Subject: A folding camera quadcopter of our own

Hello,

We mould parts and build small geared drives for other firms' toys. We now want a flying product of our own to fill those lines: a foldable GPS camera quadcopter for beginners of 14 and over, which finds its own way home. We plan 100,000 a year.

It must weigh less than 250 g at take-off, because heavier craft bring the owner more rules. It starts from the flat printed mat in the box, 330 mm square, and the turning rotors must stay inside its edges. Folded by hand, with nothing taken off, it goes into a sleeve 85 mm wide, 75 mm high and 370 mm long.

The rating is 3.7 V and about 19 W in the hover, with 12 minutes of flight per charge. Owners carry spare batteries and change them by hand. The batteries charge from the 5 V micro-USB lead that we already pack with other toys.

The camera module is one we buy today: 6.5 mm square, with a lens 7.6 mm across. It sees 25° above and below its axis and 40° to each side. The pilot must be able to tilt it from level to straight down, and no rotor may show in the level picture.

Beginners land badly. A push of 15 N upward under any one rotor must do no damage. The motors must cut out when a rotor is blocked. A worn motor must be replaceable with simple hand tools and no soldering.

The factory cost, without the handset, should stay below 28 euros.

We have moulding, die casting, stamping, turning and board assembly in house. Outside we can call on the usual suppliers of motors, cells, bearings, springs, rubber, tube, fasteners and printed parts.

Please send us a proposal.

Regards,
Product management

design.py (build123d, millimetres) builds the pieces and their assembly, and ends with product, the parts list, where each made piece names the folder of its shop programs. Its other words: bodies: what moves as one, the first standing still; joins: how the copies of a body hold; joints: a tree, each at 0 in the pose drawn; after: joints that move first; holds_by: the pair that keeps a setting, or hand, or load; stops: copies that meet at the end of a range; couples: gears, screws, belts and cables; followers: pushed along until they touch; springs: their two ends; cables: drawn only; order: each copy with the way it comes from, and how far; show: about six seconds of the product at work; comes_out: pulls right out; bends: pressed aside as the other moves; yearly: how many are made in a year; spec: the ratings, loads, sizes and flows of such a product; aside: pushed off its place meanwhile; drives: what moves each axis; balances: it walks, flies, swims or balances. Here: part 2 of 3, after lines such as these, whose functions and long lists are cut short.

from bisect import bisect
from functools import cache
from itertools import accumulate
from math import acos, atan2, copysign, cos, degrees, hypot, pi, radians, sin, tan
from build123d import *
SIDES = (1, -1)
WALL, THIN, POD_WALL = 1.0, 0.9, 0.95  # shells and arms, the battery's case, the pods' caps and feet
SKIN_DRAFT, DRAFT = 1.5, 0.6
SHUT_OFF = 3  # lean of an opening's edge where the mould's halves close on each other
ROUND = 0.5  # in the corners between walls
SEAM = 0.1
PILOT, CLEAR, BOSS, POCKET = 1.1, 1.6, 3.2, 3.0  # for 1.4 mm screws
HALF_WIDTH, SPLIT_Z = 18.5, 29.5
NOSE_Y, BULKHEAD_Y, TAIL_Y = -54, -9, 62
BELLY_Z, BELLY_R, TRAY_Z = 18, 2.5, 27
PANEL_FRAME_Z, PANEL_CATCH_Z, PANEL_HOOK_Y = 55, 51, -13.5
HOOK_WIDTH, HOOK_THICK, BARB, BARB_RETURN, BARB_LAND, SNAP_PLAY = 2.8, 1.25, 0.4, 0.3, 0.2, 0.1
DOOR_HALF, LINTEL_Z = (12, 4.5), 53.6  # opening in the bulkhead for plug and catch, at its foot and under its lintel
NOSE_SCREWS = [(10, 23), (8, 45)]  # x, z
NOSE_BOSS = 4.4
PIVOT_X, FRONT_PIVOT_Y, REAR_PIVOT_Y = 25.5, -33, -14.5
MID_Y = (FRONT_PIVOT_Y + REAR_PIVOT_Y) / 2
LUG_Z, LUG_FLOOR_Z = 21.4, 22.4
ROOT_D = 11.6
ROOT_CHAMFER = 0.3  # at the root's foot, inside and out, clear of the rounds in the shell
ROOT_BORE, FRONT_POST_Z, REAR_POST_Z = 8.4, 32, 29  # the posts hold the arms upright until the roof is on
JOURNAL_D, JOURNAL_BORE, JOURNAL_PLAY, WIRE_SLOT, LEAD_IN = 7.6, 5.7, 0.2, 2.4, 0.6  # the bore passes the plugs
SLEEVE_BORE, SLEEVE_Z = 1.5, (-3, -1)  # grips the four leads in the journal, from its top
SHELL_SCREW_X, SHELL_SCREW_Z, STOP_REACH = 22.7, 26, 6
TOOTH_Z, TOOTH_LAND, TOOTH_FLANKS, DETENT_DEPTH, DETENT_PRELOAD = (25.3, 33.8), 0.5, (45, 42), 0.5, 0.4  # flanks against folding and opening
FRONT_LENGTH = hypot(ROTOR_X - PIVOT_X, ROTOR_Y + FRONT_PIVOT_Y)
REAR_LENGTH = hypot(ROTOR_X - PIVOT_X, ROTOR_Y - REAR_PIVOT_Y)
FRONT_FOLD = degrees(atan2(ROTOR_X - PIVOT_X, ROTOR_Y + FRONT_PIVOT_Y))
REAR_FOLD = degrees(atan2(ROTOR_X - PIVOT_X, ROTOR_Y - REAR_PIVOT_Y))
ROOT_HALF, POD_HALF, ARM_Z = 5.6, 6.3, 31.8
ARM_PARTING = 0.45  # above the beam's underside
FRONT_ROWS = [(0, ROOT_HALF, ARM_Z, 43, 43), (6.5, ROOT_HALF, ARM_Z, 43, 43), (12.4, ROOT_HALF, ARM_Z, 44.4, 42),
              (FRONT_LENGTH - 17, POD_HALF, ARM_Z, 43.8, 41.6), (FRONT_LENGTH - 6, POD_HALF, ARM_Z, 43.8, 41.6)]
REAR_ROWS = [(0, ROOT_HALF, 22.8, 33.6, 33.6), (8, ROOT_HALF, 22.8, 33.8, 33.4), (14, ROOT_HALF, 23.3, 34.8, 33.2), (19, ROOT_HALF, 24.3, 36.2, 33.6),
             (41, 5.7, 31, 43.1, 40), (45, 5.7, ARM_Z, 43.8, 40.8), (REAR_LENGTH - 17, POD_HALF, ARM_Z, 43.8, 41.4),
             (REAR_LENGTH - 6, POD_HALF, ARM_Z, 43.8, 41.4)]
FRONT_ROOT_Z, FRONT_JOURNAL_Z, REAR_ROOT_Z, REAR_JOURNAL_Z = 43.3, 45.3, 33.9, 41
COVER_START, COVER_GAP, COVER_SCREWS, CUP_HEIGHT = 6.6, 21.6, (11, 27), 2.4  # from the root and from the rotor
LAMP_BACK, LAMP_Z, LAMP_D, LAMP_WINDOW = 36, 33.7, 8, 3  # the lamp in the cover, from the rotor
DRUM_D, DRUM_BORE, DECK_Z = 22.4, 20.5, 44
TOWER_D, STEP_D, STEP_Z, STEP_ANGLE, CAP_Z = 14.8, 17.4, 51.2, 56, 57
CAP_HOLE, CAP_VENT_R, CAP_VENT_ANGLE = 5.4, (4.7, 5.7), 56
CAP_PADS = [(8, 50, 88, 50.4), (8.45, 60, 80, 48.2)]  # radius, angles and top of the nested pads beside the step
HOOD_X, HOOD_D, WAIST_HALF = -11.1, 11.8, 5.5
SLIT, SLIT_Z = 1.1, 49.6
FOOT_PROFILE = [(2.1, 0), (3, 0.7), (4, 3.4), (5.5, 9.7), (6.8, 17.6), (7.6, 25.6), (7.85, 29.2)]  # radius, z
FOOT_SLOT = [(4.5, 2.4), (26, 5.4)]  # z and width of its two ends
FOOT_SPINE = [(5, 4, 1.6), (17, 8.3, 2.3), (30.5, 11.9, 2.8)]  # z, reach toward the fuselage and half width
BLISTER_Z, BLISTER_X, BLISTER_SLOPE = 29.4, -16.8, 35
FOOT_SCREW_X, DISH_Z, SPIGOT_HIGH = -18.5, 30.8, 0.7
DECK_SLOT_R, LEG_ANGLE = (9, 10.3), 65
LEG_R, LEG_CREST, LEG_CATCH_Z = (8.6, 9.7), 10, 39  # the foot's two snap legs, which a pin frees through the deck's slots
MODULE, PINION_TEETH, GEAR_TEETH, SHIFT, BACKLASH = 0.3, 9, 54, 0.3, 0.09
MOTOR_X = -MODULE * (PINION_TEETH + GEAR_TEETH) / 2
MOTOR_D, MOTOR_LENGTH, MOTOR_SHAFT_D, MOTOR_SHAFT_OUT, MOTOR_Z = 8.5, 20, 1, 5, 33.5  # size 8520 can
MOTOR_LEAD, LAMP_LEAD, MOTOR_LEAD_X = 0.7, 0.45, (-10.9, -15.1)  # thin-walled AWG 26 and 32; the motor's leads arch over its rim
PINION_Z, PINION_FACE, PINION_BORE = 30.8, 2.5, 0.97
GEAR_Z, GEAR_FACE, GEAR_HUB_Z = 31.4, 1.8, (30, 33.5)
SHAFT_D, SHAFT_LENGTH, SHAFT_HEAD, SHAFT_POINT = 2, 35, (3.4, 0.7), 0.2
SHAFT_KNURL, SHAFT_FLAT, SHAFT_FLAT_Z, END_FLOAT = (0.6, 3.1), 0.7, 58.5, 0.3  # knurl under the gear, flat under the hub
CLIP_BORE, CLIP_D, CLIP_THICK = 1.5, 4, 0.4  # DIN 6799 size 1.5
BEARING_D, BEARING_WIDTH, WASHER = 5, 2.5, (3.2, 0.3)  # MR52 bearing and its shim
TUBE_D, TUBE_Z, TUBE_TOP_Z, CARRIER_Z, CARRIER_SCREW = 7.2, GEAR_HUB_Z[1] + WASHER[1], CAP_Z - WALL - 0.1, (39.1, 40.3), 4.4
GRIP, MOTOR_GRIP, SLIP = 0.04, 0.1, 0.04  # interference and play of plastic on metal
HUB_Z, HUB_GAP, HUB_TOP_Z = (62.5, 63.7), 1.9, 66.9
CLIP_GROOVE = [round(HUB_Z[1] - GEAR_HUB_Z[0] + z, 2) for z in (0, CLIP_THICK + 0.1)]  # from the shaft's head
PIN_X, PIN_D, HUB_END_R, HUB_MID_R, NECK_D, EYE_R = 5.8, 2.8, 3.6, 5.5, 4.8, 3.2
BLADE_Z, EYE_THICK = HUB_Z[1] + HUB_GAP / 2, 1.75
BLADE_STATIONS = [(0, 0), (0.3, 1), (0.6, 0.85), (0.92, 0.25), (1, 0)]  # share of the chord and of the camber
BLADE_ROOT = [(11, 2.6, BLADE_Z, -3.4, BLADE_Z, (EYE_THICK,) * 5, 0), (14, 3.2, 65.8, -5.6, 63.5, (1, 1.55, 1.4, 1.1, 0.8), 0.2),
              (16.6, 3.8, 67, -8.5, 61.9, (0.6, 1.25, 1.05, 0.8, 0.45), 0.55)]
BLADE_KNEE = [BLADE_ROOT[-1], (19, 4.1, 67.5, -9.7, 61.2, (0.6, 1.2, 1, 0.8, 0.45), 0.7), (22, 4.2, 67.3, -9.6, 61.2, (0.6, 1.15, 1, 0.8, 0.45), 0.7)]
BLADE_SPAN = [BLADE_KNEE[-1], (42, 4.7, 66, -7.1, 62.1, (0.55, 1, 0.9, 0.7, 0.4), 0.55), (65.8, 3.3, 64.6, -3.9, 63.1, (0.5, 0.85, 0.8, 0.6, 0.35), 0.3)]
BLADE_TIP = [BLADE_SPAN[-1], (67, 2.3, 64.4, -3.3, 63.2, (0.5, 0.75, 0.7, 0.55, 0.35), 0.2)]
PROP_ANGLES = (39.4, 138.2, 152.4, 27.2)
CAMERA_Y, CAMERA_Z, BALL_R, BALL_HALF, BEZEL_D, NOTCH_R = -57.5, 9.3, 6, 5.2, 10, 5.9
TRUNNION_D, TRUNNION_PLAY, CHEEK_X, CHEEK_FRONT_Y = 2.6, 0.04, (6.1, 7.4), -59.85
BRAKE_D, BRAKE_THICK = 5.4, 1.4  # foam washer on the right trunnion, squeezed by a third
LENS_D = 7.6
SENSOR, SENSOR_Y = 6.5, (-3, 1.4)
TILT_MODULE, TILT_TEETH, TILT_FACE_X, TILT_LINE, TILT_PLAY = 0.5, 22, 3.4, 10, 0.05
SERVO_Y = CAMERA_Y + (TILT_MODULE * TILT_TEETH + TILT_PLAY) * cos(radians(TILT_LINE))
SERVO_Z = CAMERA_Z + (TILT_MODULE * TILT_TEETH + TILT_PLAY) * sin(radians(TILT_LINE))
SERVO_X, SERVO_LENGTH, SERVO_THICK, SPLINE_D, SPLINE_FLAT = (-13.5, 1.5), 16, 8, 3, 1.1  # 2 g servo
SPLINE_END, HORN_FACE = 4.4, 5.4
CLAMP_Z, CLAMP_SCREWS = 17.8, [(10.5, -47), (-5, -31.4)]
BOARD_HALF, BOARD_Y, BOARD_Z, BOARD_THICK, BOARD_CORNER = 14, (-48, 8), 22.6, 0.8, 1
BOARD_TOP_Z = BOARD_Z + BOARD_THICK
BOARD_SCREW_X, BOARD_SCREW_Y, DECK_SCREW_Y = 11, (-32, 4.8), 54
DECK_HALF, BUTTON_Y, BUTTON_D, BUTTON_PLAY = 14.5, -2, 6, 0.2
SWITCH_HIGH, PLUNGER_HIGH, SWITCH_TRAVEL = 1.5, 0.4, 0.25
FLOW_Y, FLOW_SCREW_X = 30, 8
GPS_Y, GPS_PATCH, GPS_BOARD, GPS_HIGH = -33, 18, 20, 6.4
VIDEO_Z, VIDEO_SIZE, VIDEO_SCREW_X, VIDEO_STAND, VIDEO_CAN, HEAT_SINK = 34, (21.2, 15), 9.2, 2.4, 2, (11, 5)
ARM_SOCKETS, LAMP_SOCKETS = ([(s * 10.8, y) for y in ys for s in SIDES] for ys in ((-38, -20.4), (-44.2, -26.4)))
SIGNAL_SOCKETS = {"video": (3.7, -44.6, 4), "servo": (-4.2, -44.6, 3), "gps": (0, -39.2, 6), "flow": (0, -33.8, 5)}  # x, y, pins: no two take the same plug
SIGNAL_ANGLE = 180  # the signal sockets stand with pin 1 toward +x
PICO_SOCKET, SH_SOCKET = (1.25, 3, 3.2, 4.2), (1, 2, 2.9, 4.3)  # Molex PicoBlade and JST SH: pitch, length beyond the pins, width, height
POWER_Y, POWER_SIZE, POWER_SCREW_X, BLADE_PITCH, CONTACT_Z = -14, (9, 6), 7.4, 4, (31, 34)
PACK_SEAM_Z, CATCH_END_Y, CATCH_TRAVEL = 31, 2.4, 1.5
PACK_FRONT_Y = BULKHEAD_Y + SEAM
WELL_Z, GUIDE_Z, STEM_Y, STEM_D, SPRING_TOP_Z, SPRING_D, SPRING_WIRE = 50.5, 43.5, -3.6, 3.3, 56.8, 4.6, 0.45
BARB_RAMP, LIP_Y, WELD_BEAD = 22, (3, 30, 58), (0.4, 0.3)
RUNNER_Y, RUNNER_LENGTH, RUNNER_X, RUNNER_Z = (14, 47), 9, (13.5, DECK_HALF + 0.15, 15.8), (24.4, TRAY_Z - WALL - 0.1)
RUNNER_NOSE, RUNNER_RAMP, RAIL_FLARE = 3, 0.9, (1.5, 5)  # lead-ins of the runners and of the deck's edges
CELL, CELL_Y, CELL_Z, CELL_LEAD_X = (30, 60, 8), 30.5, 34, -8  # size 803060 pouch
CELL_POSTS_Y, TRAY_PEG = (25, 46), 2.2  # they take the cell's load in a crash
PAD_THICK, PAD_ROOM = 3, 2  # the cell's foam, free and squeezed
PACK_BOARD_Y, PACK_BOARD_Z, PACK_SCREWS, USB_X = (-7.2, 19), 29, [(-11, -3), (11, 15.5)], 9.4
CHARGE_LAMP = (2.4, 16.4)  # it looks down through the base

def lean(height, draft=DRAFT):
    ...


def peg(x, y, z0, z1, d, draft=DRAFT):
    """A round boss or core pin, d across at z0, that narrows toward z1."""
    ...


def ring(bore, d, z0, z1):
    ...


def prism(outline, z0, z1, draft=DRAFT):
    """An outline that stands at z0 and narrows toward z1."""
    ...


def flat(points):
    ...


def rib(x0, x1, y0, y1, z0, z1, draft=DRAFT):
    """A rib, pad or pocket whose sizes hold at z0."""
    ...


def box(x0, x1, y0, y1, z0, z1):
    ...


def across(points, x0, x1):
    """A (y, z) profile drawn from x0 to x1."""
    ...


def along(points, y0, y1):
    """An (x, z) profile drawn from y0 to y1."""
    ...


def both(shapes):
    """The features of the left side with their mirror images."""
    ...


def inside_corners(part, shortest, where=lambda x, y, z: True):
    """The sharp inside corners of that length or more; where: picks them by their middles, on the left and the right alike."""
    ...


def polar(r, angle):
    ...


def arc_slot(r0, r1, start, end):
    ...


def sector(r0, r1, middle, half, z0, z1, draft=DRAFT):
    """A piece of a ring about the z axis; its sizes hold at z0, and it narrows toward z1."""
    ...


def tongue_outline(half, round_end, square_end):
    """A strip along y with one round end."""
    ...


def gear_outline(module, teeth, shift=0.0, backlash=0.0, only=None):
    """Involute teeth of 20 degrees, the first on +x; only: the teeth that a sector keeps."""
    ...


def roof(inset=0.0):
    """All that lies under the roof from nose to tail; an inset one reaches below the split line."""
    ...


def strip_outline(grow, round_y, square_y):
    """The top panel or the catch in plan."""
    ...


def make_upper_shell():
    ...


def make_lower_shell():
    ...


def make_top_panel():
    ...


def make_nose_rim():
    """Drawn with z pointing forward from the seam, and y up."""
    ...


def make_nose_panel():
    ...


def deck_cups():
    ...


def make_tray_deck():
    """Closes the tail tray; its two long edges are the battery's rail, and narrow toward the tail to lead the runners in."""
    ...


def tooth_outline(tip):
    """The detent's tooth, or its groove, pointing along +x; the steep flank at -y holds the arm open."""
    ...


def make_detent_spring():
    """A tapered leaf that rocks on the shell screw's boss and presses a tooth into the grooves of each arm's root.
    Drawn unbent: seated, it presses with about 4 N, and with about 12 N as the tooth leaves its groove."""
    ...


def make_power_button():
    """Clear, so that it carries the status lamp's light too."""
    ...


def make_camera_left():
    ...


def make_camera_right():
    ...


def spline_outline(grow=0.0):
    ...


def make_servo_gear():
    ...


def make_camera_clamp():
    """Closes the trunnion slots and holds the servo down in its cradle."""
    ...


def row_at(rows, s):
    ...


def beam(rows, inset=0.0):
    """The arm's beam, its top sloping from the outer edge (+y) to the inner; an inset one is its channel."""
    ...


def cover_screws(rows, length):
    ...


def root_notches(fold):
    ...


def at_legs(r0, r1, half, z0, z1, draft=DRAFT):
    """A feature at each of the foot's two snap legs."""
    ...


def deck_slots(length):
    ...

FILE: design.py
def arm(rows, length, fold, root_z, journal_z):
    """One moulding: root tube and journal, ribbed channel and gear drum. x runs from the pivot to the rotor."""
    low, under, heel = rows[0][2], DECK_Z - WALL, LUG_FLOOR_Z + ROOT_CHAMFER
    bosses = [*((s, z + CUP_HEIGHT) for s, z in cover_screws(rows, length)), (length + FOOT_SCREW_X, ARM_Z + CUP_HEIGHT)]
    with BuildPart() as inside:
        add([peg(s, 0, DECK_Z + 1, z, BOSS + 0.3, 1) for s, z in bosses])
        first, last = COVER_SCREWS[0] + 4, length - COVER_SCREWS[1] - 4
        count = round((last - first) / 17)
        for k in range(count):
            s = first + (last - first) * (k + 0.5) / count
            add(Pos(s, 0) * Rot(0, 0, 35 * (-1) ** k) * rib(-0.6, 0.6, -9, 9, DECK_Z + 1, row_at(rows, s)[2] + 7.5))
        add(beam(rows, WALL / 2), mode=Mode.INTERSECT)
    with BuildPart() as drum:
        add(peg(length, 0, ARM_Z, DECK_Z, DRUM_D, 1))
        fillet(drum.edges().sort_by(Axis.Z)[-1], 0.6)
    with BuildPart() as part:
        add(beam(rows))
        add([drum.part, peg(length + HOOD_X, 0, DECK_Z - 4, DECK_Z, HOOD_D + 0.1)])
        add([peg(0, 0, low, root_z, ROOT_D), peg(0, 0, low, heel, ROOT_D), peg(0, 0, heel, LUG_FLOOR_Z, ROOT_D - 2 * lean(low - heel), 45),
             peg(0, 0, root_z, journal_z - LEAD_IN, JOURNAL_D), peg(0, 0, journal_z - LEAD_IN, journal_z, JOURNAL_D - 2 * lean(journal_z - LEAD_IN - root_z), 30)])
        add(along([(length - 20, ARM_Z), (length - 20, ARM_Z + 0.6), (length - 17, ARM_Z + 3.4), (length - 8.5, ARM_Z + 3.4), (length - 8.5, ARM_Z)],
                  POD_HALF - 0.5, POD_HALF + 0.15))
        add(beam(rows, WALL) - peg(0, 0, DECK_Z + 1, 0, ROOT_D + 0.6), mode=Mode.SUBTRACT)
        add(inside.solids())
        add([peg(length, 0, ARM_Z, under, DRUM_BORE, 1), peg(0, 0, LUG_FLOOR_Z, root_z - WALL, ROOT_BORE), peg(0, 0, root_z - 2, journal_z, JOURNAL_BORE)],
            mode=Mode.SUBTRACT)
        add(peg(0, 0, LUG_FLOOR_Z, LUG_FLOOR_Z + ROUND, ROOT_BORE + 2 * ROOT_CHAMFER, 45), mode=Mode.SUBTRACT)
        add(rib(0, ROOT_D / 2 + 1.5, -WIRE_SLOT / 2, WIRE_SLOT / 2, LUG_FLOOR_Z, root_z - 2), mode=Mode.SUBTRACT)
        add([peg(s, 0, z, z + 4.5, PILOT + 0.05, 1) for s, z in bosses], mode=Mode.SUBTRACT)
        for angle in (270, 270 - fold):  # detent grooves
            groove = Rot(0, 0, angle - 180) * tooth_outline(DETENT_DEPTH - ROOT_D / 2)
            add([prism(groove, low + ARM_PARTING, end, -DRAFT) for end in (LUG_FLOOR_Z, root_z + 0.1)], mode=Mode.SUBTRACT)
        add([Pos(length, 0) * ledge for ledge in at_legs(LEG_R[1] - 0.05, DRUM_BORE / 2 + 0.4, 9, under + 0.2, LEG_CATCH_Z - 1.2)])
        add([*root_notches(fold), *deck_slots(length)], mode=Mode.SUBTRACT)
        with BuildSketch(Plane((length, 0, DECK_Z))):
            Circle(TUBE_D / 2 + 0.05)
            with Locations((MOTOR_X, 0)):
                Circle(MOTOR_D / 2 + 0.15)
            with Locations((MOTOR_LEAD_X[1] + 1, 0)):
                RectangleRounded(3.4, 4.8, 1)
            with Locations(*((CARRIER_SCREW, s * CARRIER_SCREW) for s in SIDES)):
                Circle(CLEAR / 2)
        extrude(amount=-3.6, mode=Mode.SUBTRACT)
    return part.part


def mirrored(shape):
    with BuildPart() as part:
        add(shape)
        mirror(about=Plane.XZ, mode=Mode.REPLACE)
    return part.part


@cache
def make_front_arm_left():
    return arm(FRONT_ROWS, FRONT_LENGTH, FRONT_FOLD, FRONT_ROOT_Z, FRONT_JOURNAL_Z)


def make_front_arm_right():
    return mirrored(make_front_arm_left())


@cache
def make_rear_arm_right():
    return arm(REAR_ROWS, REAR_LENGTH, REAR_FOLD, REAR_ROOT_Z, REAR_JOURNAL_Z)


def make_rear_arm_left():
    return mirrored(make_rear_arm_right())


def screw_cup(x, z):
    """A cup that sinks a screw's head into the underside at z: its body and its holes."""
    return peg(x, 0, z + 0.5, z + CUP_HEIGHT, POCKET + 1.9), [peg(x, 0, z - 1, z + CUP_HEIGHT - WALL, POCKET), peg(x, 0, z, z + CUP_HEIGHT, CLEAR, 0)]


def cover_rows(rows, length):
    end = length - COVER_GAP
    return [row_at(rows, COVER_START), *(r for r in rows if COVER_START < r[0] < end), row_at(rows, end)]


def arm_cover(rows, length):
    """Closes the channel, and carries the lamp behind a window."""
    rows, cups = cover_rows(rows, length), [screw_cup(s, z) for s, z in cover_screws(rows, length)]
    edge = [(s, half - WALL - 0.12) for s, half, *_ in rows]
    with BuildPart() as part:
        add(along([*((r[0], r[2]) for r in rows), *((r[0], r[2] + WALL) for r in rows[::-1])], -POD_HALF, POD_HALF))
        add(prism(flat([*edge, *((s, -half) for s, half in edge[::-1])]), 0, DECK_Z, 0), mode=Mode.INTERSECT)
        for cup, holes in cups:
            add(cup)
            add(holes, mode=Mode.SUBTRACT)
        with Locations((length - LAMP_BACK, 0)):
            add(ring(LAMP_D - 2 * WALL, LAMP_D, ARM_Z + WALL, LAMP_Z))
            add(peg(0, 0, ARM_Z, LAMP_Z, LAMP_WINDOW, 0), mode=Mode.SUBTRACT)
    return part.part


def make_front_arm_cover():
    return arm_cover(FRONT_ROWS, FRONT_LENGTH)


def make_rear_arm_cover():
    return arm_cover(REAR_ROWS, REAR_LENGTH)


# ---------------------------------------------------------------- pods

def cap_body(inset):
    """The bearing tower with its sloping step, and the motor's hood, joined by a waist."""
    low, top, half, round_off = DECK_Z - bool(inset), CAP_Z - inset, WAIST_HALF - 1.1 * inset, 1.1 - 0.8 * inset
    with BuildPart() as tower:
        add(peg(0, 0, low, top, TOWER_D - 2 * inset, 1))
        chamfer(tower.edges().sort_by(Axis.Z)[-1], 0.8 - 0.5 * inset)
    with BuildPart() as hood:
        add(peg(HOOD_X, 0, low, top, HOOD_D - 2 * inset))
        fillet(hood.edges().sort_by(Axis.Z)[-1], round_off)
    with BuildPart() as waist:
        add(rib(HOOD_X, 0, -half, half, low, top))
        fillet(waist.edges().group_by(Axis.Z)[-1].filter_by(Axis.X), round_off)
    with BuildPart() as step:
        add(peg(0, 0, low, STEP_Z - inset, STEP_D - 2 * inset, 1))
        chamfer(step.edges().sort_by(Axis.Z)[-1], 1.3 - 0.5 * inset)
        add(sector(4, STEP_D, 0, STEP_ANGLE - 8 * inset, low, CAP_Z), mode=Mode.INTERSECT)
    return tower.part.fuse(waist.part, hood.part, step.part)


def hood_slits():
    half = SLIT / 2 + 0.1
    return [Pos(HOOD_X, 0) * Rot(0, 0, a) * rib(HOOD_D / 2 - 1.7, HOOD_D, -half, half, CAP_Z + 1, SLIT_Z) for a in (90, 180, 270)]


@cache
def make_pod_cap():
    with BuildPart() as part:
        add(cap_body(0))
        add([prism(arc_slot(5, r, s * start, s * end), DECK_Z, z, 1) for r, start, end, z in CAP_PADS for s in SIDES])
        add(cap_body(POD_WALL), mode=Mode.SUBTRACT)
        for s in SIDES:  # screw bosses
            add(peg(CARRIER_SCREW, s * CARRIER_SCREW, CAP_Z - 0.5, DECK_Z, BOSS + 0.1) & cap_body(WALL / 2))
            add(peg(CARRIER_SCREW, s * CARRIER_SCREW, DECK_Z, DECK_Z + 4.5, PILOT, 0), mode=Mode.SUBTRACT)
        add(peg(MOTOR_X + 2, 0, CAP_Z - 0.5, MOTOR_Z + MOTOR_LENGTH + 0.1, 1.8))  # keeps the motor in its socket
        with BuildSketch(Plane.XY.offset(CAP_Z)):
            Circle(CAP_HOLE / 2)
            add([arc_slot(*CAP_VENT_R, a - CAP_VENT_ANGLE / 2, a + CAP_VENT_ANGLE / 2) for a in range(0, 360, 90)])
        extrude(amount=-WALL, mode=Mode.SUBTRACT)
        add(peg(0, 0, CAP_Z - POD_WALL, TUBE_TOP_Z - 1, TUBE_D + 1.8) - peg(0, 0, TUBE_TOP_Z - 1, CAP_Z, TUBE_D - 0.1, 4))  # steadies the bearing tube
        add(hood_slits(), mode=Mode.SUBTRACT)
    return part.part


def foot_spine(inset):
    """The fin on the foot's inner side, in which the motor's shaft ends."""
    return Solid.make_loft([Pos(0, 0, z) * Rot(0, 0, -90) * tongue_outline(half - inset, 1.08 * inset - reach, 0).outer_wire() for z, reach, half in FOOT_SPINE])


def foot_blister(inset):
    """The tray under the pinion, which closes the end of the arm's channel."""
    wires = []
    for z in (ARM_Z, BLISTER_Z + inset):
        off = inset / cos(radians(BLISTER_SLOPE)) + lean(ARM_Z - z, BLISTER_SLOPE)
        end, half = BLISTER_X + off, POD_HALF - 0.3 - off
        outline = flat([(end, -half), (0, -half), (0, half), (end, half)])
        wires.append(Pos(0, 0, z) * outline.fillet_2d(3 - off, outline.vertices()).outer_wire())
    return Solid.make_loft(wires, ruled=True)


def foot_room():
    with BuildPart() as part:
        with BuildSketch(Plane.XZ):
            with BuildLine():
                wall = Spline(*((r - POD_WALL - 0.03, z) for r, z in [(3.15, 1.2), *FOOT_PROFILE[2:]]))
                Polyline(wall @ 1, (7.1, DISH_Z - 0.8), (LEG_R[0] - 0.05, DISH_Z), (LEG_R[0], ARM_Z), (0, ARM_Z), (0, 1.2), wall @ 0)
            make_face()
        revolve(axis=Axis.Z)
        add([foot_spine(POD_WALL), foot_blister(POD_WALL)])
    return part.part


def foot_slot(side):
    """One of the foot's two windows, across the arm."""
    (z0, w0), (z1, w1) = FOOT_SLOT
    outline = flat([(-w0 / 2, z0), (w0 / 2, z0), (w1 / 2, z1), (-w1 / 2, z1)])
    outline = outline.fillet_2d(0.9, outline.vertices())
    return Solid.extrude(Plane.XZ * outline, (0, side * 30, 0))


def under_barbs():
    """The notches in the foot's flange through which the barbs' catch faces are moulded."""
    notch = rib(LEG_R[0], DRUM_D / 2 + 1, -1.05, 1.05, LEG_CATCH_Z + SNAP_PLAY, BLISTER_Z - 1, -SHUT_OFF) - peg(0, 0, 0, DECK_Z, 2 * LEG_R[1] - 0.2, 0)
    return [Rot(0, 0, s * LEG_ANGLE) * notch for s in SIDES]


@cache
def make_foot():
    cup, holes = screw_cup(FOOT_SCREW_X, ARM_Z)
    with BuildPart() as part:
        with BuildSketch(Plane.XZ):
            with BuildLine():
                cone = Spline(*FOOT_PROFILE[1:])
                Polyline(cone @ 1, (LEG_R[1] - 0.5, DISH_Z - 0.8), (DRUM_D / 2 - 0.4, ARM_Z - 0.5), (DRUM_D / 2 - 0.4, ARM_Z), (0, ARM_Z), (0, 0), FOOT_PROFILE[0])
                TangentArc(FOOT_PROFILE[0], cone @ 0, tangent=(1, 0))
            make_face()
        revolve(axis=Axis.Z)
        add([foot_spine(0), foot_blister(0)])
        half = POD_HALF - WALL - 0.15  # a screwed tongue in the arm's channel, and a spigot in its drum
        add(rib(0.2 - COVER_GAP, BLISTER_X + 1, -half, half, ARM_Z, ARM_Z + POD_WALL))
        add(prism(arc_slot(DRUM_BORE / 2 - WALL, DRUM_BORE / 2 - 0.05, -140, 140), ARM_Z, ARM_Z + SPIGOT_HIGH, 3))
        add([cup, *at_legs(*LEG_R, 10, ARM_Z, LEG_CATCH_Z + 1.5)])
        add(under_barbs(), mode=Mode.SUBTRACT)
        face, crest = LEG_R[1] - 0.2, LEG_CREST
        barb = flat([(r, 0, LEG_CATCH_Z + z) for r, z in ((face - 0.2, SNAP_PLAY), (crest, SNAP_PLAY), (crest, 0.35), (face, 1.5), (face - 0.2, 1.5))])
        add([Rot(0, 0, s * LEG_ANGLE - 6) * Solid.revolve(barb, 12, Axis.Z) for s in SIDES])
        add([foot_room(), *holes, *(foot_slot(s) for s in SIDES)], mode=Mode.SUBTRACT)
        fillet(inside_corners(part, 10, lambda x, y, z: abs(hypot(x, y) - DRUM_BORE / 2) > ROUND), ROUND)  # the drum's seat stays sharp
    return part.part


@cache
def make_carrier():
    """Motor socket and bearing tube in one moulding, which fixes the gears' centre distance."""
    low, high = CARRIER_Z
    socket_d, screws = MOTOR_D + 1.85, [(CARRIER_SCREW, s * CARRIER_SCREW) for s in SIDES]
    with BuildPart() as part:
        with BuildSketch(Plane.XY.offset(low)):
            Polygon((MOTOR_X, -3.3), (0, -3.3), (CARRIER_SCREW - 1, -CARRIER_SCREW - 1), (CARRIER_SCREW + 1, -CARRIER_SCREW),
                    (CARRIER_SCREW + 1, CARRIER_SCREW), (CARRIER_SCREW - 1, CARRIER_SCREW + 1), (0, 3.3), (MOTOR_X, 3.3), align=None)
        extrude(amount=high - low)
        add([peg(0, 0, high, TUBE_TOP_Z, TUBE_D), peg(0, 0, high, TUBE_Z, TUBE_D), peg(MOTOR_X, 0, high, MOTOR_Z, socket_d),
             rib(MOTOR_X, 0, -1.4, 1.4, low, TUBE_Z + 0.5)])
        add([peg(x, y, z, end, CLEAR + 2) for x, y in screws for z, end in ((high, DECK_Z - WALL), (high, low))])
        add(Pos(MOTOR_X, 0) * prism(arc_slot(3, socket_d / 2 - 0.1, 110, 250), MOTOR_Z, MOTOR_Z - WALL))
        seat_d, land_z = MOTOR_D - MOTOR_GRIP, MOTOR_Z + 2.6  # straight at its foot and drafted above, it grips over its whole depth
        add([peg(MOTOR_X, 0, land_z, MOTOR_Z, seat_d, 0), peg(MOTOR_X, 0, high, land_z, seat_d + 2 * lean(high - land_z)),
             peg(MOTOR_X, 0, high, high - 0.4, MOTOR_D + 0.25, 25)], mode=Mode.SUBTRACT)
        for z, way in ((TUBE_Z, 1), (TUBE_TOP_Z, -1)):
            add([peg(0, 0, z, z + way * BEARING_WIDTH, BEARING_D - GRIP, 0), peg(0, 0, z, z + way * 0.35, BEARING_D + 0.25, 25)], mode=Mode.SUBTRACT)
        add([peg(0, 0, TUBE_Z, TUBE_TOP_Z, 4.6), *(peg(x, y, low, DECK_Z, CLEAR, 0) for x, y in screws)], mode=Mode.SUBTRACT)
    return part.part


@cache
def make_main_gear():
    rim_d, web, hub_d = 13.2, 1, 4
    with BuildPart() as part:
        add(prism(gear_outline(MODULE, GEAR_TEETH, -SHIFT, BACKLASH), GEAR_Z, GEAR_Z + GEAR_FACE, 0))
        add([peg(0, 0, GEAR_Z, GEAR_Z + (GEAR_FACE - web) / 2, rim_d, 5), peg(0, 0, GEAR_Z + GEAR_FACE, GEAR_Z + (GEAR_FACE + web) / 2, rim_d, 5)],
            mode=Mode.SUBTRACT)
        add([peg(0, 0, GEAR_Z + GEAR_FACE / 2, z, hub_d) for z in GEAR_HUB_Z])
        with BuildSketch(Plane.XY.offset(GEAR_HUB_Z[0])):
            Circle((SHAFT_D - GRIP) / 2)
            with PolarLocations(4.3, 6):
                Circle(1.5)
        extrude(amount=5, mode=Mode.SUBTRACT)
        add(peg(0, 0, GEAR_HUB_Z[0], GEAR_HUB_Z[0] + 0.35, SHAFT_D + 0.4, 40), mode=Mode.SUBTRACT)
    return part.part


@cache
def make_pinion():
    with BuildPart() as part:
        add(prism(gear_outline(MODULE, PINION_TEETH, SHIFT), 0, PINION_FACE, 0))
        add([peg(0, 0, 0, PINION_FACE, PINION_BORE, 0), peg(0, 0, PINION_FACE, PINION_FACE - 0.3, PINION_BORE + 0.3, 30)], mode=Mode.SUBTRACT)
    return part.part


@cache
def make_rotor_shaft():
    """A headed pin: a flat drives the hub, a clip takes its lift, and the head carries that into the gear."""
    (head_d, head), r = SHAFT_HEAD, SHAFT_D / 2
    with BuildPart() as part:
        with BuildSketch(Plane.XZ):
            Polygon((0, -head), (head_d / 2 - 0.2, -head), (head_d / 2, 0.2 - head), (head_d / 2, 0), (r, 0),
                    (r, SHAFT_LENGTH - SHAFT_POINT), (r - SHAFT_POINT, SHAFT_LENGTH), (0, SHAFT_LENGTH), align=None)
        revolve(axis=Axis.Z)
        add([ring(CLIP_BORE, CLIP_D, *CLIP_GROOVE), box(SHAFT_FLAT, r + 1, -r, r, SHAFT_FLAT_Z - GEAR_HUB_Z[0], SHAFT_LENGTH)], mode=Mode.SUBTRACT)
    return part.part


# ---------------------------------------------------------------- propellers

def hub_outline():
    slope = degrees(acos((HUB_MID_R - HUB_END_R) / PIN_X))
    (mx, my), (ex, ey) = polar(HUB_MID_R, slope), polar(HUB_END_R, slope)
    with BuildSketch() as sketch:
        with BuildLine():
            for s in SIDES:
                ThreePointArc((-mx, s * my), (0, s * HUB_MID_R), (mx, s * my))
                ThreePointArc((s * (PIN_X + ex), ey), (s * (PIN_X + HUB_END_R), 0), (s * (PIN_X + ex), -ey))
                for t in SIDES:
                    Line((t * mx, s * my), (t * (PIN_X + ex), s * ey))
        make_face()
    return sketch.face()


@cache
def make_hub():
    (low, high), foot, bore = HUB_Z, TUBE_TOP_Z + END_FLOAT, SHAFT_D + SLIP
    with BuildPart() as part:
        add(prism(hub_outline(), high, low, 3))
        add([peg(0, 0, low, foot + 0.3, NECK_D), peg(0, 0, low, foot, 3.3, 0)])
        add([peg(s * PIN_X, 0, high, high + HUB_GAP, PIN_D) for s in SIDES])
        key = box(SHAFT_FLAT + SLIP / 2, bore, -bore, bore, SHAFT_FLAT_Z, high)  # it slips on to the end of the shaft's flat
        add([peg(0, 0, foot, high, bore, 0) - key, peg(0, 0, foot, foot + 0.3, bore + 0.3, 27)], mode=Mode.SUBTRACT)
        add([peg(s * PIN_X, 0, low, HUB_TOP_Z, PILOT, 0) for s in SIDES], mode=Mode.SUBTRACT)
    return part.part


HUB_SCREW_Z = HUB_TOP_Z - 0.4


@cache
def make_hub_plate():
    with BuildPart() as part:
        add(prism(hub_outline(), HUB_Z[1] + HUB_GAP, HUB_TOP_Z, 0))
        fillet(part.edges().group_by(Axis.Z)[-1], 0.5)
        with Locations(Plane.XY.offset(HUB_TOP_Z)):
            CounterSinkHole(0.7, 1.1)
            with GridLocations(2 * PIN_X, 0, 2, 1):
                CounterBoreHole(CLEAR / 2, POCKET / 2, HUB_TOP_Z - HUB_SCREW_Z)
    return part.part


def camber_line(r, nose_y, nose_z, tail_y, tail_z, thick, camber):
    """The blade's middle at each station of its chord."""
    nose, tail = Vector(r, nose_y - thick[0] / 2 * bool(camber), nose_z), Vector(r, tail_y, tail_z)
    return [nose + (tail - nose) * share + Vector(0, 0, camber * rise) for share, rise in BLADE_STATIONS]


def blade_section(*row):
    """A cambered aerofoil with a round nose and a thin tail; at the eye it is a plain strip."""
    (r, nose_y, nose_z, *_, thick, camber), middle = row, camber_line(*row)
    upper, lower = ([p + Vector(0, 0, s * t / 2) for p, t in zip(middle, thick)] for s in SIDES)
    back, belly = (Edge.make_spline(points, parameters=[share for share, _ in BLADE_STATIONS]) for points in (upper, lower))
    nose = Edge.make_three_point_arc(lower[0], (r, nose_y, nose_z), upper[0]) if camber else Edge.make_line(lower[0], upper[0])
    return Wire([back, Edge.make_line(upper[-1], lower[-1]), belly, nose])


@cache
def make_blade_ccw():
    """Drawn about the rotor's axis, along +x."""
    r, nose_y, _, tail_y, *_ = BLADE_ROOT[0]
    with BuildPart() as part:
        with BuildSketch(Plane.XY.offset(BLADE_Z)):
            Polygon((PIN_X, 0.3 - EYE_R), (r, tail_y), (r, nose_y), (PIN_X, nose_y), align=None)
            with Locations((PIN_X, 0)):
                Circle(EYE_R)
                Circle(PIN_D / 2 + 0.1, mode=Mode.SUBTRACT)
        extrude(amount=EYE_THICK / 2, both=True)
        add([Solid.make_loft([blade_section(*row) for row in rows]) for rows in (BLADE_ROOT, BLADE_KNEE, BLADE_SPAN, BLADE_TIP)])
    return part.part


def make_blade_cw():
    return mirrored(make_blade_ccw())


# ---------------------------------------------------------------- battery

def pack_plan(inset, half=HALF_WIDTH + 5):
    return flat([(-half, PACK_FRONT_Y + inset), (half, PACK_FRONT_Y + inset), (half, TAIL_Y - inset), (-half, TAIL_Y - inset)])


def well_outline(grow, front=PACK_FRONT_Y - 2):
    return strip_outline(grow, CATCH_END_Y, front)


def pack_ports():
    """Openings in the battery's front wall for the power socket and the USB socket."""
    top, half = PACK_BOARD_Z + BOARD_THICK, POWER_SIZE[0] / 2 + 0.15
    return [(-half, half, top - 0.1, CONTACT_Z[1] + 1.2), (USB_X - 3.9, USB_X + 3.9, top - 0.1, top + 3)]

def port_cuts(upper):
    return [box(x0, x1, PACK_FRONT_Y - 1, PACK_FRONT_Y + WALL + 0.3, z0, PACK_SEAM_Z + 1) if not upper else
            rib(x0 + 0.1, x1 - 0.1, PACK_FRONT_Y - 1, PACK_FRONT_Y + WALL + 0.3, z1, PACK_SEAM_Z - 1, -SHUT_OFF) for x0, x1, z0, z1 in pack_ports()]


@cache
def make_battery_top():
    top = 61
    with BuildPart() as inside:  # the catch's well and guide, and ribs that bear on the cell's foam
        add([prism(well_outline(THIN + 0.25), top, WELL_Z - WALL), peg(0, STEM_Y, WELL_Z, GUIDE_Z, STEM_D + 2.2)])
        add([rib(-3, 3, y - 0.65, y + 0.65, top, CELL_Z + CELL[2] + PAD_ROOM) for y in (CELL_Y - 15, CELL_Y + 15)])
        add(roof(WALL / 2), mode=Mode.INTERSECT)
        add(prism(pack_plan(WALL / 2), PACK_SEAM_Z, top), mode=Mode.INTERSECT)
    with BuildPart() as part:
        add(roof())
        add(prism(pack_plan(0), PACK_SEAM_Z, top), mode=Mode.INTERSECT)
        add(roof(THIN) & prism(pack_plan(THIN), PACK_SEAM_Z - 1, top), mode=Mode.SUBTRACT)
        add(inside.solids())
        add([prism(well_outline(0.25), top, WELL_Z), peg(0, STEM_Y, WELL_Z, GUIDE_Z, STEM_D + 0.1), *port_cuts(True)], mode=Mode.SUBTRACT)
        fillet(inside_corners(part, 5), ROUND)
    return part.part


def base_body(inset):
    return prism(pack_plan(inset, HALF_WIDTH - 0.04 - inset), PACK_SEAM_Z, TRAY_Z + SEAM + inset, SKIN_DRAFT)


def runner_windows(z0, z1):
    return both([box(RUNNER_X[0] - 0.1, RUNNER_X[1], y - 0.1, y + RUNNER_LENGTH + 0.1, z0, z1) for y in RUNNER_Y])


def runner():
    """A hook under the deck's edge; its nose is ramped and pointed, so that it draws the battery down and into line."""
    (toe, heel, back), (sole, instep), under = RUNNER_X, RUNNER_Z, TRAY_Z + SEAM
    with BuildPart() as part:
        add(along([(heel, under), (heel, instep), (toe + 0.3, instep), (toe, instep - 0.3), (toe, sole), (back - 0.1, sole), (back, under)], 0, RUNNER_LENGTH))
        add(across([(0, instep), (RUNNER_NOSE, instep), (0, instep - RUNNER_RAMP)], toe, heel), mode=Mode.SUBTRACT)
        add([prism(flat([(x, 0), (x, RUNNER_NOSE), (x + step, 0)]), sole, under, 0) for x, step in ((toe, 0.7), (back, -0.5))], mode=Mode.SUBTRACT)
    return part.solid()


@cache
def make_battery_base():
    under, floor, tray, inner = TRAY_Z + SEAM, TRAY_Z + SEAM + THIN, CELL_Z - THIN, HALF_WIDTH - THIN - 0.15
    wide, high = WELD_BEAD
    bead = [prism(pack_plan(inset, HALF_WIDTH - 0.04 - inset), PACK_SEAM_Z, PACK_SEAM_Z + high, s * 30) for s in SIDES for inset in [(THIN - s * wide) / 2]]
    with BuildPart() as part:
        add([base_body(0), bead[0] - bead[1]])  # the energy director, which melts into the top's rim
        add([base_body(THIN), *port_cuts(False), *runner_windows(under, floor), peg(*CHARGE_LAMP, under, floor, 2, 0)], mode=Mode.SUBTRACT)
        add(both([Pos(0, y) * runner() for y in RUNNER_Y]))
        for y in LIP_Y:  # lips that line up the top and carry the cell's tray
            add(both([rib(inner - 1.3, inner + 0.4, y - 1.5, y + 1.5, floor - 0.2, PACK_SEAM_Z),
                      rib(inner - 1.25, inner, y - 1.4, y + 1.4, PACK_SEAM_Z, tray, 4)]))
        add([peg(0, y, z0, z1, d) for y in CELL_POSTS_Y for z0, z1, d in ((floor, tray, BOSS + 0.4), (tray, CELL_Z - 0.1, TRAY_PEG))])
        add([peg(x, y, floor, PACK_BOARD_Z, BOSS + 0.4) for x, y in (*PACK_SCREWS, *((-x, y) for x, y in PACK_SCREWS))])
        add([peg(x, y, PACK_BOARD_Z, PACK_BOARD_Z + BOARD_THICK + 0.3, CLEAR - 0.1, 0) for x, y in PACK_SCREWS])
    return part.part


@cache
def make_cell_tray():
    """Bears the whole pouch above the board, stops it at its sides, and walls it off from socket and catch."""
    half, front, end, ear = CELL[0] / 2 + 0.2, CELL_Y - CELL[1] / 2 - 0.1, CELL_Y + CELL[1] / 2, HALF_WIDTH - THIN - 0.4
    with BuildPart() as part:
        with BuildSketch(Plane.XY.offset(CELL_Z)):
            Polygon((-half, front - WALL), (half, front - WALL), (half, end), (-half, end), align=None)
            with Locations(*((0, y) for y in LIP_Y)):
                Rectangle(2 * ear, 5)
            with Locations(*((0, y) for y in CELL_POSTS_Y)):
                Circle(TRAY_PEG / 2 + 0.05, mode=Mode.SUBTRACT)
            with Locations((-8.4, CELL_Y + 2), (8.4, CELL_Y + 2)), GridLocations(4.4, 26, 3, 2):
                SlotOverall(23, 3, rotation=90, mode=Mode.SUBTRACT)
        extrude(amount=-THIN)
        add(both([rib(half, half + WALL + 0.05, y - 2.5, y + 2.5, CELL_Z, CELL_Z + 5.5) for y in LIP_Y]))
        add(rib(-half, half, front - WALL, front + 0.05, CELL_Z, CELL_Z + CELL[2] - 0.5))
        add(rib(CELL_LEAD_X - 2.2, CELL_LEAD_X + 3.8, front - 2, front + 1, CELL_Z + CELL[2], CELL_Z + 4.5), mode=Mode.SUBTRACT)
    return part.part


@cache
def make_battery_catch():
    """The round end of the top panel: pressed down, it frees its barb from the bulkhead."""
    skirt_z, front, half = WELL_Z + CATCH_TRAVEL, PACK_FRONT_Y + 0.3, 3
    neck, barb_y = LINTEL_Z - 0.15, BULKHEAD_Y - WALL - lean(LINTEL_Z - SPLIT_Z) - 0.15
    crest, point = neck + 1.15, neck - 0.4
    point_y = barb_y - 0.6 - (crest - point) / tan(radians(BARB_RAMP))
    with BuildPart() as part:
        add(prism(well_outline(-0.02, front), skirt_z, 61))
        add(roof(), mode=Mode.INTERSECT)
        add(prism(well_outline(-WALL - 0.15, front + WALL + 0.3), skirt_z - 1, 61) & roof(WALL), mode=Mode.SUBTRACT)
        add([peg(0, STEM_Y, 58, SPRING_TOP_Z, SPRING_D + 0.6), peg(0, STEM_Y, SPRING_TOP_Z, GUIDE_Z, STEM_D)])
        add(across([(front + 1, skirt_z), (front + 1, neck), (barb_y, neck), (barb_y, crest), (barb_y - 0.6, crest), (point_y, point), (point_y, skirt_z)],
                   -half, half))
        add(peg(0, STEM_Y, GUIDE_Z, GUIDE_Z + 4.6, PILOT, 0), mode=Mode.SUBTRACT)
    return part.part


def make_catch_spring():
    return ring(SPRING_D - 2 * SPRING_WIRE, SPRING_D, 0, SPRING_TOP_Z - WELL_Z)


# ---------------------------------------------------------------- circuit boards

def board(half, y0, y1, holes):
    with BuildPart() as part:
        with BuildSketch():
            with Locations((0, (y0 + y1) / 2)):
                RectangleRounded(2 * half, y1 - y0, BOARD_CORNER)
            with Locations(*holes):
                Circle(CLEAR / 2, mode=Mode.SUBTRACT)
        extrude(amount=BOARD_THICK)
    return part.part


BOARD_HOLES = [(s * x, y) for x, y in ((POWER_SCREW_X, POWER_Y), *((BOARD_SCREW_X, y) for y in BOARD_SCREW_Y)) for s in SIDES]


def make_flight_board():
    return board(BOARD_HALF, *BOARD_Y, BOARD_HOLES)


def make_battery_board():
    return board(BOARD_HALF, *PACK_BOARD_Y, PACK_SCREWS)


def make_lamp_board():
    with BuildPart() as part:
        with BuildSketch():
            Circle(LAMP_D / 2)
        extrude(amount=BOARD_THICK)
    return part.part


# ---------------------------------------------------------------- bought parts

def unit(solids, holes=()):
    with BuildPart() as part:
        add(solids)
        if holes:
            add(holes, mode=Mode.SUBTRACT)
    return part.part


def make_screw(d, length):
    """A pan-head thread-forming screw with its cross recess."""
    head, high, point = 0.95 * d, 0.83 * d, 0.8 * d
    with BuildPart() as part:
        with BuildSketch(Plane.XZ):
            Polygon((0, -length), (0.1 * d, -length), (d / 2, point - length), (d / 2, 0), (head, 0), (head, 0.58 * high), (0.7 * head, high),
                    (0, high), align=None)
        revolve(axis=Axis.Z)
        with BuildSketch(Plane.XY.offset(high)):
            Rectangle(d, d / 4)
            Rectangle(d / 4, d)
        extrude(amount=-high / 2, mode=Mode.SUBTRACT)
    return part.part


def make_motor():
    return unit([peg(0, 0, 0, MOTOR_LENGTH, MOTOR_D, 0)], [peg(0, 0, 0, MOTOR_LENGTH - 2, MOTOR_SHAFT_D + 0.04, 0)])


def make_motor_shaft():
    return unit([peg(0, 0, -MOTOR_SHAFT_OUT, MOTOR_LENGTH - 2.05, MOTOR_SHAFT_D, 0)])


def make_camera_module():
    """It looks along its own z."""
    front, half, shoulder_z = BALL_R - 0.3, SENSOR / 2, 0.05 - SENSOR_Y[0]
    with BuildPart() as part:
        add([box(-half, half, -half, half, -SENSOR_Y[1], shoulder_z), peg(0, 0, shoulder_z, front, LENS_D, 0)])
        add(peg(0, 0, front, front - 0.7, LENS_D - 1.4, 63), mode=Mode.SUBTRACT)
        with Locations((0, 0, front - 2.4)):
            Sphere(2.2)
    return part.part


def make_servo():
    half = SERVO_THICK / 2
    return unit([box(-half, SERVO_LENGTH - half, -half, half, *SERVO_X), peg(0, 0, SERVO_X[1], SERVO_X[1] + 0.5, 6, 0)],
                [peg(0, 0, SERVO_X[1] - 3, SERVO_X[1] + 1, SPLINE_D + 0.04, 0)])


def make_servo_output():
    return unit([peg(0, 0, SERVO_X[1] - 2.95, SERVO_X[1] + 0.7, SPLINE_D, 0), prism(spline_outline(), SERVO_X[1] + 0.7, SPLINE_END, 0)],
                [peg(0, 0, SPLINE_END, SPLINE_END - 4, PILOT, 0)])


def make_gps_module():
    patch, half = GPS_PATCH / 2, GPS_BOARD / 2
    return unit([box(-patch, patch, -patch, patch, -4, 0), box(-half, half, -half, half, -4.8, -4), box(-7, 7, -7, 7, -GPS_HIGH, -4.8)])


def make_video_module():
    """Its shield looks aft, and the socket for the camera's ribbon forward."""
    (wide, high), face = VIDEO_SIZE, VIDEO_STAND + BOARD_THICK
    return unit([box(-wide / 2, wide / 2, -high / 2, high / 2, VIDEO_STAND, face), box(-6, 6, -5.5, 5.5, VIDEO_STAND - VIDEO_CAN, VIDEO_STAND),
                 box(-3, 3, 1 - high / 2, 4 - high / 2, face, face + 1.2)],
                [*(peg(s * VIDEO_SCREW_X, 0, 0, 8, CLEAR, 0) for s in SIDES), box(-1.5, 1.5, -high / 2, 3 - high / 2, face + 0.4, face + 0.8)])


def make_heat_sink():
    half, high, fin = HEAT_SINK[0] / 2, HEAT_SINK[1], 0.6
    return unit([box(-half, half, -half, half, -1, 0), *(box(x - fin / 2, x + fin / 2, -half, half, -high, -1) for x in (k * (half - fin / 2) / 2 for k in range(-2, 3)))])


def make_hub_clip():
    return unit([ring(CLIP_BORE, CLIP_D, 0, CLIP_THICK)], [box(-0.64, 0.64, -CLIP_D, 0, 0, CLIP_THICK)])


def make_cable_sleeve():
    """Slit, so that it goes round the leads once their plugs are through."""
    return unit([ring(SLEEVE_BORE, JOURNAL_BORE, *SLEEVE_Z)], [box(-JOURNAL_BORE, 0, -0.05, 0.05, *SLEEVE_Z)])


def make_flow_module():
    return unit([box(-10.5, 10.5, -6, 6, BOARD_Z, BOARD_TOP_Z), box(-4, 4, -4, 4, BOARD_Z - 2.4, BOARD_Z), peg(0, 0, BOARD_Z, BELLY_Z + 0.5, 5, 0)],
                [peg(s * FLOW_SCREW_X, 0, 0, 30, CLEAR, 0) for s in SIDES])


def socket_room(kind, pins, tight=0.0):
    pitch, extra, wide, high = kind
    half = ((pins - 1) * pitch + extra + tight) / 2 - 0.5
    return [box(-half, half, 0.5 - wide / 2, wide / 2 - 0.5, 1.2, high + 1.5), box(-half + 0.8, half - 0.8, 0, wide / 2, 2, high + 1.5)]


def make_socket(kind, pins):
    pitch, extra, wide, high = kind
    half = ((pins - 1) * pitch + extra) / 2
    return unit([box(-half, half, -wide / 2, wide / 2, 0, high)], socket_room(kind, pins))


def make_plug(kind, pins):
    return unit(socket_room(kind, pins, GRIP))


def power_blades():
    return [box(s * BLADE_PITCH / 2 - 0.3, s * BLADE_PITCH / 2 + 0.3, POWER_Y, PACK_FRONT_Y + 5.5, *CONTACT_Z) for s in SIDES]


def make_power_plug():
    wide, deep = POWER_SIZE
    return unit([box(-wide / 2, wide / 2, POWER_Y - deep / 2, POWER_Y + deep / 2, BOARD_TOP_Z, CONTACT_Z[1] + 1), *power_blades()])


def make_power_socket():
    half = POWER_SIZE[0] / 2
    return unit([box(-half, half, PACK_FRONT_Y + 0.2, PACK_FRONT_Y + 7.2, PACK_BOARD_Z + BOARD_THICK, CONTACT_Z[1] + 1)], power_blades())


def make_usb_socket():
    """Micro-USB B receptacle: the plug's room is 6.9 x 1.85."""
    return unit([box(-3.7, 3.7, 0, 5.6, 0, 2.45)], [box(-3.45, 3.45, 0, 4, 0.3, 2.15) - box(-2.5, 2.5, 0.6, 4, 1.3, 1.9)])


def make_switch():
    return unit([box(-2, 2, -1.5, 1.5, -SWITCH_HIGH, 0)], [peg(0, 0, -SWITCH_HIGH, 0.3 - SWITCH_HIGH, 1.84, 0),
                                                         peg(0, 0, 0.3 - SWITCH_HIGH, SWITCH_TRAVEL + 0.5 - SWITCH_HIGH, 2.44, 0)])


def make_switch_plunger():
    return unit([peg(0, 0, -SWITCH_HIGH - PLUNGER_HIGH, 0.5 - SWITCH_HIGH, 1.8, 0), peg(0, 0, 0.3 - SWITCH_HIGH, 0.5 - SWITCH_HIGH, 2.4, 0)])


def make_cell():
    with BuildPart() as part:
        Box(*CELL, align=(Align.CENTER, Align.CENTER, Align.MIN))
        fillet(part.edges().filter_by(Axis.Y), 2)
    return part.part


def make_cell_pad():
    return unit([box(-5, 5, -20, 20, 0, PAD_THICK)])


# ---------------------------------------------------------------- the craft, unfolded

ARMS = ("front left", "front right", "rear left", "rear right")
ARM_PIECES = ("Front arm left-1", "Front arm right-1", "Rear arm left-1", "Rear arm right-1")
COVER_PIECES = ("Front arm cover-1", "Front arm cover-2", "Rear arm cover-1", "Rear arm cover-2")
BLADE_PIECES = (("Blade CCW-1", "Blade CCW-2"), ("Blade CW-1", "Blade CW-2"), ("Blade CW-3", "Blade CW-4"), ("Blade CCW-3", "Blade CCW-4"))
ARM_SIDES, SPINS = (1, -1, 1, -1), (1, -1, -1, 1)
HEADINGS = (FRONT_FOLD - 90, -90 - FRONT_FOLD, 90 - REAR_FOLD, 90 + REAR_FOLD)
FOLDS = (-FRONT_FOLD, FRONT_FOLD, REAR_FOLD, -REAR_FOLD)
LENGTHS, ROWS = (FRONT_LENGTH,) * 2 + (REAR_LENGTH,) * 2, (FRONT_ROWS,) * 2 + (REAR_ROWS,) * 2
PIVOT_YS, JOURNAL_ZS = (FRONT_PIVOT_Y,) * 2 + (REAR_PIVOT_Y,) * 2, (FRONT_JOURNAL_Z,) * 2 + (REAR_JOURNAL_Z,) * 2

ROOTS = [Pos(s * PIVOT_X, y) * Rot(0, 0, heading) for s, y, heading in zip(ARM_SIDES, PIVOT_YS, HEADINGS)]
PODS = [root * Pos(length, 0) for root, length in zip(ROOTS, LENGTHS)]
PROPS = [Pos(pod.position) * Rot(0, 0, angle) for pod, angle in zip(PODS, PROP_ANGLES)]
BLADES = [[prop, prop * Rot(0, 0, 180)] for prop in PROPS]
MOTORS = [pod * Pos(MOTOR_X, 0, MOTOR_Z) for pod in PODS]
BEARINGS = [pod * Pos(0, 0, z) for pod in PODS for z in (TUBE_Z, TUBE_TOP_Z - BEARING_WIDTH)]
NOSE = Location(Plane.XZ.offset(-NOSE_Y))
CAMERA = Location(Plane((0, CAMERA_Y, CAMERA_Z), x_dir=(0, 1, 0), z_dir=(1, 0, 0)))
SERVO = Location(Plane((0, SERVO_Y, SERVO_Z), x_dir=(0, 1, 0), z_dir=(1, 0, 0)))
SOCKETS, LAMP_PLUGS = ([Pos(x, y, BOARD_TOP_Z) * Rot(0, 0, 270) for x, y in places] for places in (ARM_SOCKETS, LAMP_SOCKETS))
LAMPS = [pod * Pos(-LAMP_BACK, 0, LAMP_Z) for pod in PODS]
SIGNALS = {name: Pos(x, y, BOARD_TOP_Z) * Rot(0, 0, SIGNAL_ANGLE) for name, (x, y, _) in SIGNAL_SOCKETS.items()}
UP_FROM_BELOW = Rot(180, 0, 0)
UP, DOWN, AHEAD, ASTERN = [0, 0, 1], [0, 0, -1], [0, -1, 0], [0, 1, 0]


def spot(place, x=0.0, y=0.0, z=0.0):
    return [round(v, 3) for v in (place * Pos(x, y, z)).position]


if __name__ == "__main__":
    cap, foot, carrier, gear, pinion, shaft = make_pod_cap(), make_foot(), make_carrier(), make_main_gear(), make_pinion(), make_rotor_shaft()
    hub, plate, ccw, cw, lamp = make_hub(), make_hub_plate(), make_blade_ccw(), make_blade_cw(), make_lamp_board()
    front_cover, rear_cover, detent, motor, motor_shaft = make_front_arm_cover(), make_rear_arm_cover(), make_detent_spring(), make_motor(), make_motor_shaft()
    outer_ring, inner_ring, washer = ring(3.6, BEARING_D, 0, BEARING_WIDTH), ring(SHAFT_D, 3.5, 0, BEARING_WIDTH), ring(SHAFT_D + 0.1, WASHER[0], 0, WASHER[1])
    sleeve, clip, lamp_socket, lamp_plug = make_cable_sleeve(), make_hub_clip(), make_socket(SH_SOCKET, 2), make_plug(SH_SOCKET, 2)
    short_screw, medium_screw, long_screw = make_screw(1.4, 4), make_screw(1.4, 5), make_screw(1.4, 8)
    nose_screw, shell_screw = make_screw(1.7, 5), make_screw(1.7, 8)
    arm_socket, arm_plug = make_socket(PICO_SOCKET, 2), make_plug(PICO_SOCKET, 2)
    assembly = Compound(children=[
        Location() * make_lower_shell(),  # Lower shell-1
        Location() * make_upper_shell(),  # Upper shell-1
        Location() * make_top_panel(),  # Top panel-1
        NOSE * make_nose_rim(),  # Nose rim-1
        NOSE * make_nose_panel(),  # Nose panel-1
        Location() * make_tray_deck(),  # Tray deck-1
        *[Pos(s * SHELL_SCREW_X, MID_Y) * Rot(0, 0, 90 - 90 * s) * detent for s in SIDES],  # Detent spring
        Pos(0, BUTTON_Y) * make_power_button(),  # Power button-1
        CAMERA * make_camera_left(),  # Camera left-1
        CAMERA * make_camera_right(),  # Camera right-1
        CAMERA * Pos(0, 0, -BALL_HALF) * ring(TRUNNION_D, BRAKE_D, -BRAKE_THICK, 0),  # Friction washer-1
        CAMERA * Rot(0, -90, 0) * make_camera_module(),  # Camera module-1
        SERVO * make_servo(),  # Servo-1
        SERVO * Rot(0, 0, TILT_LINE + 180 + 180 / TILT_TEETH) * make_servo_output(),  # Servo output-1
        SERVO * Rot(0, 0, TILT_LINE + 180 + 180 / TILT_TEETH) * make_servo_gear(),  # Servo gear-1
        Location() * make_camera_clamp(),  # Camera clamp-1
        ROOTS[0] * make_front_arm_left(),  # Front arm left-1
        ROOTS[1] * make_front_arm_right(),  # Front arm right-1
        ROOTS[2] * make_rear_arm_left(),  # Rear arm left-1
        ROOTS[3] * make_rear_arm_right(),  # Rear arm right-1
        *[root * front_cover for root in ROOTS[:2]],  # Front arm cover
        *[root * rear_cover for root in ROOTS[2:]],  # Rear arm cover
        *[root * Pos(0, 0, z) * sleeve for root, z in zip(ROOTS, JOURNAL_ZS)],  # Cable sleeve
        *[pod * cap for pod in PODS],  # Pod cap
        *[pod * foot for pod in PODS],  # Foot
        *[place * lamp for place in LAMPS],  # Lamp board
        *[pod * carrier for pod in PODS],  # Carrier
        *[place * motor for place in MOTORS],  # Motor
        *[place * motor_shaft for place in MOTORS],  # Motor shaft
        *[pod * Pos(MOTOR_X, 0, PINION_Z) * pinion for pod in PODS],  # Pinion
        *[pod * Rot(0, 0, 180 / GEAR_TEETH) * gear for pod in PODS],  # Main gear
        *[prop * Pos(0, 0, GEAR_HUB_Z[0]) * shaft for prop in PROPS],  # Rotor shaft
        *[pod * Pos(0, 0, GEAR_HUB_Z[1]) * washer for pod in PODS],  # Thrust washer
        *[place * outer_ring for place in BEARINGS],  # Bearing outer ring
        *[place * inner_ring for place in BEARINGS],  # Bearing inner ring
        *[prop * hub for prop in PROPS],  # Hub
        *[prop * Pos(0, 0, HUB_Z[1]) * clip for prop in PROPS],  # Hub clip
        *[prop * plate for prop in PROPS],  # Hub plate
        *[place * ccw for place in BLADES[0] + BLADES[3]],  # Blade CCW
        *[place * cw for place in BLADES[1] + BLADES[2]],  # Blade CW
        Pos(0, 0, BOARD_Z) * make_flight_board(),  # Flight board-1
        *[place * arm_socket for place in SOCKETS],  # Arm socket
        *[place * arm_plug for place in SOCKETS],  # Arm plug
        *[place * lamp_socket for place in LAMP_PLUGS],  # Lamp socket
        *[place * lamp_plug for place in LAMP_PLUGS],  # Lamp plug
        SIGNALS["video"] * make_socket(SH_SOCKET, 4),  # Signal socket-1
        SIGNALS["video"] * make_plug(SH_SOCKET, 4),  # Signal plug-1
        SIGNALS["flow"] * make_socket(SH_SOCKET, 5),  # Flow socket-1
        SIGNALS["flow"] * make_plug(SH_SOCKET, 5),  # Flow plug-1
        SIGNALS["servo"] * make_socket(SH_SOCKET, 3),  # Servo socket-1
        SIGNALS["servo"] * make_plug(SH_SOCKET, 3),  # Servo plug-1
        SIGNALS["gps"] * make_socket(SH_SOCKET, 6),  # GPS socket-1
        SIGNALS["gps"] * make_plug(SH_SOCKET, 6),  # GPS plug-1
        Location() * make_power_plug(),  # Power plug-1
        Pos(0, BUTTON_Y, BOARD_Z) * make_switch(),  # Power switch-1
        Pos(0, BUTTON_Y, BOARD_Z) * make_switch_plunger(),  # Switch plunger-1
        Pos(0, GPS_Y, PANEL_FRAME_Z) * make_gps_module(),  # GPS module-1
        NOSE * Pos(0, VIDEO_Z) * make_video_module(),  # Video module-1
        NOSE * Pos(0, VIDEO_Z, VIDEO_STAND - VIDEO_CAN) * make_heat_sink(),  # Heat sink-1
        Pos(0, FLOW_Y) * make_flow_module(),  # Flow module-1
        Location() * make_battery_base(),  # Battery base-1
        Location() * make_battery_top(),  # Battery top-1
        Location() * make_battery_catch(),  # Battery catch-1
        Pos(0, STEM_Y, WELL_Z) * make_catch_spring(),  # Catch spring-1
        Pos(0, STEM_Y, GUIDE_Z - 0.3) * ring(1.5, 4.5, 0, 0.3),  # Catch washer-1
        Pos(0, 0, PACK_BOARD_Z) * make_battery_board(),  # Battery board-1
        Location() * make_power_socket(),  # Power socket-1
        Pos(USB_X, PACK_FRONT_Y + 0.4, PACK_BOARD_Z + BOARD_THICK) * make_usb_socket(),  # USB socket-1
        Location() * make_cell_tray(),  # Cell tray-1
        Pos(0, CELL_Y, CELL_Z) * make_cell(),  # Cell-1
        Pos(0, CELL_Y, CELL_Z + CELL[2]) * make_cell_pad(),  # Cell pad-1
        *[place * Pos(PIN_X, 0, HUB_SCREW_Z) * short_screw for pair in BLADES for place in pair],  # Blade screw
        *[pod * Pos(CARRIER_SCREW, s * CARRIER_SCREW, CARRIER_Z[0]) * UP_FROM_BELOW * long_screw for pod in PODS for s in SIDES],  # Carrier screw
        *[pod * Pos(FOOT_SCREW_X, 0, ARM_Z + CUP_HEIGHT - WALL) * UP_FROM_BELOW * short_screw for pod in PODS],  # Foot screw
        *[root * Pos(s, 0, z + CUP_HEIGHT - WALL) * UP_FROM_BELOW * short_screw for root, rows, length in zip(ROOTS, ROWS, LENGTHS) for s, z in cover_screws(rows, length)],  # Cover screw
        *[Pos(s * SHELL_SCREW_X, MID_Y, SHELL_SCREW_Z) * UP_FROM_BELOW * shell_screw for s in SIDES],  # Shell screw
        *[NOSE * Pos(s * x, z, NOSE_BOSS + 1.1) * nose_screw for x, z in NOSE_SCREWS for s in SIDES],  # Nose screw
        *[Pos(x, y, CLAMP_Z + WALL) * medium_screw for x, y in CLAMP_SCREWS],  # Clamp screw
        *[Pos(x, y, BOARD_TOP_Z) * short_screw for x, y in BOARD_HOLES[:4]],  # Board screw
        *[Pos(x, y, BOARD_TOP_Z + WALL) * medium_screw for x, y in deck_cups()],  # Deck screw
        *[Pos(s * FLOW_SCREW_X, FLOW_Y, BOARD_TOP_Z) * short_screw for s in SIDES],  # Flow screw
        *[NOSE * Pos(s * VIDEO_SCREW_X, VIDEO_Z, VIDEO_STAND + BOARD_THICK) * short_screw for s in SIDES],  # Video screw
